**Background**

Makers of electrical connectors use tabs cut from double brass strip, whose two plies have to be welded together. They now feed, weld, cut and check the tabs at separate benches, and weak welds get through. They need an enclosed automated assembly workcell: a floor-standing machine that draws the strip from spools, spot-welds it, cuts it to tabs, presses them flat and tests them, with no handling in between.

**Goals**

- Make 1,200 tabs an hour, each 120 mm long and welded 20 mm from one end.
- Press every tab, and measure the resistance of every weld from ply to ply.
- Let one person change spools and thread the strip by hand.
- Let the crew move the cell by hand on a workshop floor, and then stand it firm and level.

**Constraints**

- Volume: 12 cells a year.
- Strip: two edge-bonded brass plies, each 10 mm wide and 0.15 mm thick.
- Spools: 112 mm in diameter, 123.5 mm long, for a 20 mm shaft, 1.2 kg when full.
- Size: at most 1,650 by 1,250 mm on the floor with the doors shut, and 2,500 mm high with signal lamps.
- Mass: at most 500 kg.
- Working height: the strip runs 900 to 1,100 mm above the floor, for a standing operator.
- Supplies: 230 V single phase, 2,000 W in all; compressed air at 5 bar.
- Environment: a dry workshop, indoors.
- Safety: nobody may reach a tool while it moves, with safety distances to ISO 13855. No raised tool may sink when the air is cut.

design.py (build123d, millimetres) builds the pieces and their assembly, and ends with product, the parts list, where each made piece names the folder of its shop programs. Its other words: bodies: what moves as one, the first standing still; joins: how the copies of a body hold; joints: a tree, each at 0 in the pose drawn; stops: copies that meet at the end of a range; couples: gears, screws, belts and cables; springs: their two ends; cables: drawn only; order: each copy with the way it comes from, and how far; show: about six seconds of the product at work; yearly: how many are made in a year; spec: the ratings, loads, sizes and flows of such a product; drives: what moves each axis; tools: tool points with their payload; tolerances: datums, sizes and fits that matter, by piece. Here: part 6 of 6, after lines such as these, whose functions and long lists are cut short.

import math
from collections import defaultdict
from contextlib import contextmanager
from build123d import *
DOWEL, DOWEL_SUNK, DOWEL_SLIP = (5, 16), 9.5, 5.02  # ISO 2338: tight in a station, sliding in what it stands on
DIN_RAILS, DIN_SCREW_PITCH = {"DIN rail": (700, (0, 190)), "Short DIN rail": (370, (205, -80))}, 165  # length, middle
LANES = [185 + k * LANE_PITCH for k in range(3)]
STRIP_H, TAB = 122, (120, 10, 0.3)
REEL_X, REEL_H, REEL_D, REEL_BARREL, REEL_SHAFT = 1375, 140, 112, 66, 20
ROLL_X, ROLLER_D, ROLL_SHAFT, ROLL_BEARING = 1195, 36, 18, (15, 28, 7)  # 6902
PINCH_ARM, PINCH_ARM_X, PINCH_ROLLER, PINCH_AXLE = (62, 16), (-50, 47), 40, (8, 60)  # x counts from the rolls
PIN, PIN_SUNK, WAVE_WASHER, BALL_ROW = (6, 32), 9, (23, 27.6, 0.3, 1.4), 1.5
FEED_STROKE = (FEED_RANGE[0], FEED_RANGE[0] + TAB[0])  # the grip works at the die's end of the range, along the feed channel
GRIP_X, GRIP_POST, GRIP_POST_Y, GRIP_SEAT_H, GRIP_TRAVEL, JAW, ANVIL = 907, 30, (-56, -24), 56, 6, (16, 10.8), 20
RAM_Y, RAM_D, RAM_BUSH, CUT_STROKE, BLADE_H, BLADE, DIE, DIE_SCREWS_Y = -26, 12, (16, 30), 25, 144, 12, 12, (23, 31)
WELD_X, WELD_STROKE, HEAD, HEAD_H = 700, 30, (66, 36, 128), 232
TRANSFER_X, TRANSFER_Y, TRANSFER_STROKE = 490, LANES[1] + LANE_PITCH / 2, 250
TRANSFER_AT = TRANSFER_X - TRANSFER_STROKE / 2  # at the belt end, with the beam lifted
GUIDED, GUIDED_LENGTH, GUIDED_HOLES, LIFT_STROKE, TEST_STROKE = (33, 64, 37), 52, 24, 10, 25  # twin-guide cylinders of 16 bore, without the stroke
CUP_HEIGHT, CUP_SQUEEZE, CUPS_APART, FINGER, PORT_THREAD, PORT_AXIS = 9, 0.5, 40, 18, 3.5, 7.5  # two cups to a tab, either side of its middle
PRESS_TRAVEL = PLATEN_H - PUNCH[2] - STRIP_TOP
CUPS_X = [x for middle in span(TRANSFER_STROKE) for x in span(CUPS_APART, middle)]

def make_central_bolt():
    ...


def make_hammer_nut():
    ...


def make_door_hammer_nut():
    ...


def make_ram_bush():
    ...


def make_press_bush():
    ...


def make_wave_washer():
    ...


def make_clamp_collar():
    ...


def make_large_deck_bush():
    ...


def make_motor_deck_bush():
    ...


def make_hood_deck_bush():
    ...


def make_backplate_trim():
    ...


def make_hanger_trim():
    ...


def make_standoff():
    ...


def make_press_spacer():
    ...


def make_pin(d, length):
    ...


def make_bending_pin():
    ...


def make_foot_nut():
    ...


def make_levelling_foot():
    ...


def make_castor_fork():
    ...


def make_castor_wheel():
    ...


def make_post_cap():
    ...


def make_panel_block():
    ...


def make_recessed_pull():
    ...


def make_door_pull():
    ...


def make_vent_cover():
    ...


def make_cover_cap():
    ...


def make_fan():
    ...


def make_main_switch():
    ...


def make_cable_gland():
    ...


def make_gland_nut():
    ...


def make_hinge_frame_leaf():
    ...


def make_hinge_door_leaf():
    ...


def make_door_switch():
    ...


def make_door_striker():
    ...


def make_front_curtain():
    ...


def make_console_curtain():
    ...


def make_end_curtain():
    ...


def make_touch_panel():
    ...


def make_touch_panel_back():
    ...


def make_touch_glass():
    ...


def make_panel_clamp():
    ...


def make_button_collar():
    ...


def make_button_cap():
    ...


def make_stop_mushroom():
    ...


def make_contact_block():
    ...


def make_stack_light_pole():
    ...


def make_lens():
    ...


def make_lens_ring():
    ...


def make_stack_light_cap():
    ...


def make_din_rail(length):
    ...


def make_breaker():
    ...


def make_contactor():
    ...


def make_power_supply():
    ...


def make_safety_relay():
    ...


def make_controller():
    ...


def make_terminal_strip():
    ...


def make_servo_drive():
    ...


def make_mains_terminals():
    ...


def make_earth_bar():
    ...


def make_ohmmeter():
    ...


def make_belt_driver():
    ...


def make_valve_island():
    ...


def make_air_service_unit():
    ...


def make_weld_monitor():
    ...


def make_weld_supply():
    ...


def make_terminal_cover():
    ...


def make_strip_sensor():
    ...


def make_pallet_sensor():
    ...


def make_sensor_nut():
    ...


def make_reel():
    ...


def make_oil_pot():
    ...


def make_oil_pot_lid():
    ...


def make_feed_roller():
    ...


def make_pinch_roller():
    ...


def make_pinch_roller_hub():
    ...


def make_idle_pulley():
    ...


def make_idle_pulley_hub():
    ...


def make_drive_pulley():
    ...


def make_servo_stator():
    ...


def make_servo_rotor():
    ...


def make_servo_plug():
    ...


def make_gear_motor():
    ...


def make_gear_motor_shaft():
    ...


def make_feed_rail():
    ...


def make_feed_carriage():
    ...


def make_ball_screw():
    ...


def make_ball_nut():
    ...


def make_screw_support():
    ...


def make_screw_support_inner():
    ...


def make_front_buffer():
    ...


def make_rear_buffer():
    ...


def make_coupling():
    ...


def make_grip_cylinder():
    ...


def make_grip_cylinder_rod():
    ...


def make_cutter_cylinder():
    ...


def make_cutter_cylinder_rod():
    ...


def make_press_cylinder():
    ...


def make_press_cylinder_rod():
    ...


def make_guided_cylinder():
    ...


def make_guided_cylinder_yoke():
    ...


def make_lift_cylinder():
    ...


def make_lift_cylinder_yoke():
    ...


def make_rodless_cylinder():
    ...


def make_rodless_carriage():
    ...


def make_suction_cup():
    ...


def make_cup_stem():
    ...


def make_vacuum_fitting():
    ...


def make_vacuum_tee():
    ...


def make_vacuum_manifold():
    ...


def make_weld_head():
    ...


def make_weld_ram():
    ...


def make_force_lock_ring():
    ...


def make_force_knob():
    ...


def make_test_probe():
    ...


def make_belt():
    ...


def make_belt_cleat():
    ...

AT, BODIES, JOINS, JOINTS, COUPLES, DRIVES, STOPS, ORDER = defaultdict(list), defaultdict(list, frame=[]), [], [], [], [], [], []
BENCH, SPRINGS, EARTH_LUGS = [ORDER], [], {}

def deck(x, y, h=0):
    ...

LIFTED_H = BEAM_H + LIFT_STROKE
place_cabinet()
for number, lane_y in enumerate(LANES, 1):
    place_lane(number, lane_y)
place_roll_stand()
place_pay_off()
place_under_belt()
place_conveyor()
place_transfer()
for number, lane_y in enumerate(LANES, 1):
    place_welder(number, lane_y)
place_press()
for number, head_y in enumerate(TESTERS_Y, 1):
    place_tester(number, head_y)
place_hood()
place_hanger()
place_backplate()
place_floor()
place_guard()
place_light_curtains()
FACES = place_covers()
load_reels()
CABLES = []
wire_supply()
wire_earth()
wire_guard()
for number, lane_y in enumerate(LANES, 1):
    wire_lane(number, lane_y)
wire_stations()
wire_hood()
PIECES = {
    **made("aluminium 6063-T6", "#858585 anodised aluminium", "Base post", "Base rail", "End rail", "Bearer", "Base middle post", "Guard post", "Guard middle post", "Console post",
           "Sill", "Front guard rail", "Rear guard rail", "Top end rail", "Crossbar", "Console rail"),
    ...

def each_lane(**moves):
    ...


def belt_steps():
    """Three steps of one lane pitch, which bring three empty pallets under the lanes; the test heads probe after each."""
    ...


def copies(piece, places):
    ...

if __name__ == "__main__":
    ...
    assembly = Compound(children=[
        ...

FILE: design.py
        *copies(make_large_deck_bush(), AT["Large deck bush"]),  # Large deck bush
        *copies(make_motor_deck_bush(), AT["Motor deck bush"]),  # Motor deck bush
        *copies(make_hood_deck_bush(), AT["Hood deck bush"]),  # Hood deck bush
        *copies(make_backplate_trim(), AT["Backplate trim"]),  # Backplate trim
        *copies(make_hanger_trim(), AT["Hanger trim"]),  # Hanger trim
        *copies(make_foot_nut(), AT["Foot nut"]),  # Foot nut
        *copies(make_pin(*PIN), AT["Guide pin"]),  # Guide pin
        *copies(make_bending_pin(), AT["Bending pin"]),  # Bending pin
        *copies(make_pin(*PINCH_AXLE), AT["Pinch axle"]),  # Pinch axle
        *copies(make_pin(*DOWEL), AT["Dowel"]),  # Dowel
        *copies(make_wave_washer(), AT["Wave washer"]),  # Wave washer
        *copies(make_clamp_collar(), AT["Clamp collar"]),  # Clamp collar
        *copies(make_standoff(), AT["Standoff"]),  # Standoff
        *copies(make_central_bolt(), AT["Central bolt"]),  # Central bolt
        *copies(make_hammer_nut(), AT["Hammer nut"]),  # Hammer nut
        *copies(make_door_hammer_nut(), AT["Door hammer nut"]),  # Door hammer nut
        *copies(make_panel_block(), AT["Panel block"]),  # Panel block
        *copies(make_post_cap(), AT["Post cap"]),  # Post cap
        *copies(make_levelling_foot(), AT["Levelling foot"]),  # Levelling foot
        *copies(make_castor_fork(), AT["Castor fork"]),  # Castor fork
        *copies(make_castor_wheel(), AT["Castor wheel"]),  # Castor wheel
        *copies(make_recessed_pull(), AT["End pull"]),  # End pull
        *copies(make_recessed_pull(), AT["Side pull"]),  # Side pull
        *copies(make_door_pull(), AT["Door pull"]),  # Door pull
        *copies(make_cover_cap(), AT["Cover cap"]),  # Cover cap
        *copies(make_vent_cover(), AT["Vent cover"]),  # Vent cover
        *copies(make_fan(), AT["Fan"]),  # Fan
        *copies(make_main_switch(), AT["Main switch"]),  # Main switch
        *copies(make_cable_gland(), AT["Cable gland"]),  # Cable gland
        *copies(make_gland_nut(), AT["Gland nut"]),  # Gland nut
        *copies(make_hinge_frame_leaf(), AT["Hinge frame leaf"]),  # Hinge frame leaf
        *copies(make_hinge_door_leaf(), AT["Hinge door leaf"]),  # Hinge door leaf
        *copies(make_door_switch(), AT["Door switch"]),  # Door switch
        *copies(make_door_striker(), AT["Door striker"]),  # Door striker
        *copies(make_front_curtain(), AT["Front curtain"]),  # Front curtain
        *copies(make_console_curtain(), AT["Console curtain"]),  # Console curtain
        *copies(make_end_curtain(), AT["End curtain"]),  # End curtain
        *copies(make_touch_panel(), AT["Touch panel"]),  # Touch panel
        *copies(make_touch_panel_back(), AT["Touch panel back"]),  # Touch panel back
        *copies(make_touch_glass(), AT["Touch glass"]),  # Touch glass
        *copies(make_panel_clamp(), AT["Panel clamp"]),  # Panel clamp
        *copies(make_button_collar(), AT["Button collar"]),  # Button collar
        *copies(make_button_cap(), AT["Start button"]),  # Start button
        *copies(make_button_cap(), AT["Reset button"]),  # Reset button
        *copies(make_contact_block(), AT["Button contacts"]),  # Button contacts
        *copies(make_button_collar(), AT["Stop collar"]),  # Stop collar
        *copies(make_stop_mushroom(), AT["Stop mushroom"]),  # Stop mushroom
        *copies(make_contact_block(), AT["Stop contacts"]),  # Stop contacts
        *copies(make_stack_light_pole(), AT["Stack light pole"]),  # Stack light pole
        *copies(make_lens_ring(), AT["Lens ring"]),  # Lens ring
        *copies(make_lens(), AT["Green lens"]),  # Green lens
        *copies(make_lens(), AT["Amber lens"]),  # Amber lens
        *copies(make_lens(), AT["Red lens"]),  # Red lens
        *copies(make_stack_light_cap(), AT["Stack light cap"]),  # Stack light cap
        *copies(make_din_rail(DIN_RAILS["DIN rail"][0]), AT["DIN rail"]),  # DIN rail
        *copies(make_din_rail(DIN_RAILS["Short DIN rail"][0]), AT["Short DIN rail"]),  # Short DIN rail
        *copies(make_mains_terminals(), AT["Mains terminals"]),  # Mains terminals
        *copies(make_earth_bar(), AT["Earth bar"]),  # Earth bar
        *copies(make_ohmmeter(), AT["Ohmmeter"]),  # Ohmmeter
        *copies(make_breaker(), AT["Breaker"]),  # Breaker
        *copies(make_contactor(), AT["Contactor"]),  # Contactor
        *copies(make_power_supply(), AT["Power supply"]),  # Power supply
        *copies(make_safety_relay(), AT["Safety relay"]),  # Safety relay
        *copies(make_controller(), AT["Controller"]),  # Controller
        *copies(make_terminal_strip(), AT["Terminal strip"]),  # Terminal strip
        *copies(make_servo_drive(), AT["Servo drive"]),  # Servo drive
        *copies(make_belt_driver(), AT["Belt driver"]),  # Belt driver
        *copies(make_valve_island(), AT["Valve island"]),  # Valve island
        *copies(make_air_service_unit(), AT["Air service unit"]),  # Air service unit
        *copies(make_weld_monitor(), AT["Weld monitor"]),  # Weld monitor
        *copies(make_weld_supply(), AT["Weld supply"]),  # Weld supply
        *copies(make_terminal_cover(), AT["Terminal cover"]),  # Terminal cover
        *copies(make_pallet_sensor(), AT["Pallet sensor"]),  # Pallet sensor
        *copies(make_sensor_nut(), AT["Sensor nut"]),  # Sensor nut
        *copies(make_strip_sensor(), AT["Strip sensor"]),  # Strip sensor
        *copies(make_reel(), AT["Reel"]),  # Reel
        *copies(make_oil_pot(), AT["Oil pot"]),  # Oil pot
        *copies(make_oil_pot_lid(), AT["Oil pot lid"]),  # Oil pot lid
        *copies(make_feed_roller(), AT["Feed roller"]),  # Feed roller
        *copies(make_pinch_roller(), AT["Pinch roller"]),  # Pinch roller
        *copies(make_pinch_roller_hub(), AT["Pinch roller hub"]),  # Pinch roller hub
        *copies(make_drive_pulley(), AT["Drive pulley"]),  # Drive pulley
        *copies(make_idle_pulley(), AT["Idle pulley"]),  # Idle pulley
        *copies(make_idle_pulley_hub(), AT["Idle pulley hub"]),  # Idle pulley hub
        *copies(make_servo_stator(), AT["Servo stator"]),  # Servo stator
        *copies(make_servo_rotor(), AT["Servo rotor"]),  # Servo rotor
        *copies(make_servo_plug(), AT["Servo plug"]),  # Servo plug
        *copies(make_gear_motor(), AT["Gear motor"]),  # Gear motor
        *copies(make_gear_motor_shaft(), AT["Gear motor shaft"]),  # Gear motor shaft
        *copies(make_feed_rail(), AT["Feed rail"]),  # Feed rail
        *copies(make_feed_carriage(), AT["Feed carriage"]),  # Feed carriage
        *copies(make_ball_screw(), AT["Ball screw"]),  # Ball screw
        *copies(make_ball_nut(), AT["Ball nut"]),  # Ball nut
        *copies(make_screw_support(), AT["Screw support"]),  # Screw support
        *copies(make_screw_support_inner(), AT["Screw support inner"]),  # Screw support inner
        *copies(make_front_buffer(), AT["Front buffer"]),  # Front buffer
        *copies(make_rear_buffer(), AT["Rear buffer"]),  # Rear buffer
        *copies(make_coupling(), AT["Coupling"]),  # Coupling
        *copies(make_ram_bush(), AT["Ram bush"]),  # Ram bush
        *copies(make_press_bush(), AT["Press bush"]),  # Press bush
        *copies(make_press_spacer(), AT["Press spacer"]),  # Press spacer
        *copies(make_grip_cylinder(), AT["Grip cylinder"]),  # Grip cylinder
        *copies(make_grip_cylinder_rod(), AT["Grip cylinder rod"]),  # Grip cylinder rod
        *copies(make_cutter_cylinder(), AT["Cutter cylinder"]),  # Cutter cylinder
        *copies(make_cutter_cylinder_rod(), AT["Cutter cylinder rod"]),  # Cutter cylinder rod
        *copies(make_press_cylinder(), AT["Press cylinder"]),  # Press cylinder
        *copies(make_press_cylinder_rod(), AT["Press cylinder rod"]),  # Press cylinder rod
        *copies(make_guided_cylinder(), AT["Guided cylinder"]),  # Guided cylinder
        *copies(make_guided_cylinder_yoke(), AT["Guided cylinder yoke"]),  # Guided cylinder yoke
        *copies(make_lift_cylinder(), AT["Lift cylinder"]),  # Lift cylinder
        *copies(make_lift_cylinder_yoke(), AT["Lift cylinder yoke"]),  # Lift cylinder yoke
        *copies(make_rodless_cylinder(), AT["Rodless cylinder"]),  # Rodless cylinder
        *copies(make_rodless_carriage(), AT["Rodless carriage"]),  # Rodless carriage
        *copies(make_suction_cup(), AT["Suction cup"]),  # Suction cup
        *copies(make_cup_stem(), AT["Cup stem"]),  # Cup stem
        *copies(make_vacuum_manifold(), AT["Vacuum manifold"]),  # Vacuum manifold
        *copies(make_vacuum_fitting(), AT["Vacuum fitting"]),  # Vacuum fitting
        *copies(make_vacuum_tee(), AT["Vacuum tee"]),  # Vacuum tee
        *copies(make_weld_head(), AT["Weld head"]),  # Weld head
        *copies(make_force_lock_ring(), AT["Force lock ring"]),  # Force lock ring
        *copies(make_force_knob(), AT["Force knob"]),  # Force knob
        *copies(make_weld_ram(), AT["Weld ram"]),  # Weld ram
        *copies(make_test_probe(), AT["Test probe"]),  # Test probe
        *copies(make_belt(), AT["Belt"]),  # Belt
        *copies(make_belt_cleat(), AT["Belt cleat"]),  # Belt cleat
    ])

product = {
    "name": "Enclosed automated assembly workcell",
    "yearly": 12,
    "pieces": PIECES,
    "bodies": dict(BODIES),
    "joins": JOINS,
    "joints": JOINTS,  # by the end switches, the controller lowers the press only when the beam is clear of it
    "stops": STOPS,
    "couples": COUPLES,
    "springs": SPRINGS,
    "drives": DRIVES,  # cylinders are rated at 5 bar, with their peak at 6
    "tools": [{"on": "Suction cup-7", "at": deck(TRANSFER_AT + CUPS_X[2], LANES[1], LIFTED_H - CUP_HEIGHT), "payload_kg": 0.02}],
    # 230 V, 10 A: gland, mains terminals, main switch, breaker with residual current trip; from there to the 24 V supply (1.2 A),
    # and through two contactors in series to the weld supply (2.6 A) and four servo drives (1 A each at this duty).
    # Earth: the mains lead's third core, to its own terminal and the earth bar; from that a wire each to backplate, deck, frame, floor, hanger, the eight panels and the three hood sheets,
    # and to the 24 V supply, the weld supply and the four servo drives, which earth their motors by the power lead's fourth core.
    # 24 V, 10 A: controller 0.6 A, touch panel 0.35 A, safety relay and contactors 0.6 A, light curtains 0.75 A, belt driver 2.5 A peak, valve board 0.7 A behind its fuse, ohmmeter 0.3 A,
    # fans 0.35 A, lamps and sensors 0.5 A.
    # Air, 5 bar: gland, service unit with dump valve, valve island; two 4 mm tubes to each cylinder, and one from the ejector to the twelve cups. Check valves keep press, cutters, lift, weld and test heads up.
    # Feed motors 1 to 3 and the pull motor (2.8 A, 8.5 A peak): servo drives 1 to 4, each by a 7 mm power lead (4 x 0.75 mm2) and a 6 mm encoder lead. The axes are level and have no brakes.
    # Belt motor and its encoder: belt driver, one 6 mm lead. Electrodes: weld supply, two 8 mm leads (25 mm2) a lane, crimped into lugs at both ends. Its current sensor: weld monitor.
    # Valves and dump valve: controller outputs, through the valve board. Fans: fused terminals, a red and a black wire each. All other leads have several cores, and carry their own return.
    # Probes: ohmmeter, four cores a head. End switches, strip and pallet sensors, start button, touch panel, stack light, ohmmeter, weld trigger and monitor: controller, a 3 to 5 mm lead each.
    # Two stop buttons, two door switches and three light curtains: safety relay, two channels each in a 4 mm lead. It takes the drives' torque off, cuts the valve board, so that the dump valve
    # vents the air, and drops both contactors, which cut servo drives, belt driver and weld supply. It tells the controller, which clears its outputs, and closes again only on the reset button,
    # if the contactors' mirror contacts (in their coil leads) and the dump valve's switch show that all three had opened.
    # Leads and tubes are drawn one by one, without the ties that bundle them and without the slack under the deck
    "cables": CABLES,
    "order": ORDER,
    # The strip runs from under each reel through edge pins, rolls, straightener, grip, feed channel, die and track, and turns the reel; the electrodes fuse its two plies, 20 from the tab's end.
    # The rolls run 2 % slow and slip at 16 N, so that the strip stays taut and the grip sets the length. Only the tabs on the pallets are drawn
    # On one side of the weld the test current enters the top ply, and comes back through the weld, the bottom ply and a contact of the pallet; on the other side two probes read the drop from ply to ply.
    "show": [
        {"move": {**each_lane(weld=WELD_STROKE, grip=0), "lift": -LIFT_STROKE}, "seconds": 0.35},
        {"move": {**each_lane(feed=FEED_STROKE[1]), "lift": 0}, "seconds": 0.4},
        {"move": each_lane(grip=GRIP_TRAVEL), "seconds": 0.15},
        {"move": each_lane(cutter=CUT_STROKE), "seconds": 0.25},
        {"move": each_lane(weld=0, cutter=0), "seconds": 0.35},
        {"move": {"transfer": TRANSFER_STROKE}, "seconds": 0.9},
        {"move": {"press": PRESS_TRAVEL, "lift": -LIFT_STROKE}, "seconds": 0.4},
        {"move": {"press": 0, "lift": 0}, "seconds": 0.4},
        {"move": {"transfer": 0, **each_lane(feed=FEED_STROKE[0], reel=math.degrees(2 * TAB[0] / REEL_BARREL)), "pull": 0.98 * math.degrees(2 * TAB[0] / ROLLER_D)}, "seconds": 0.9},
        *belt_steps(),
    ],
    # At the trial fit each station is lined up on its screws; its dowel holes are then drilled and reamed through deck and foot together.
    "tolerances": {"together": [["Deck", station] for station in ("Slide base", "Motor plate", "Weld column", "Nest", "Tester column")]},
    "spec": {"grams": 415000, "volts": 230, "watts": 2000},
}
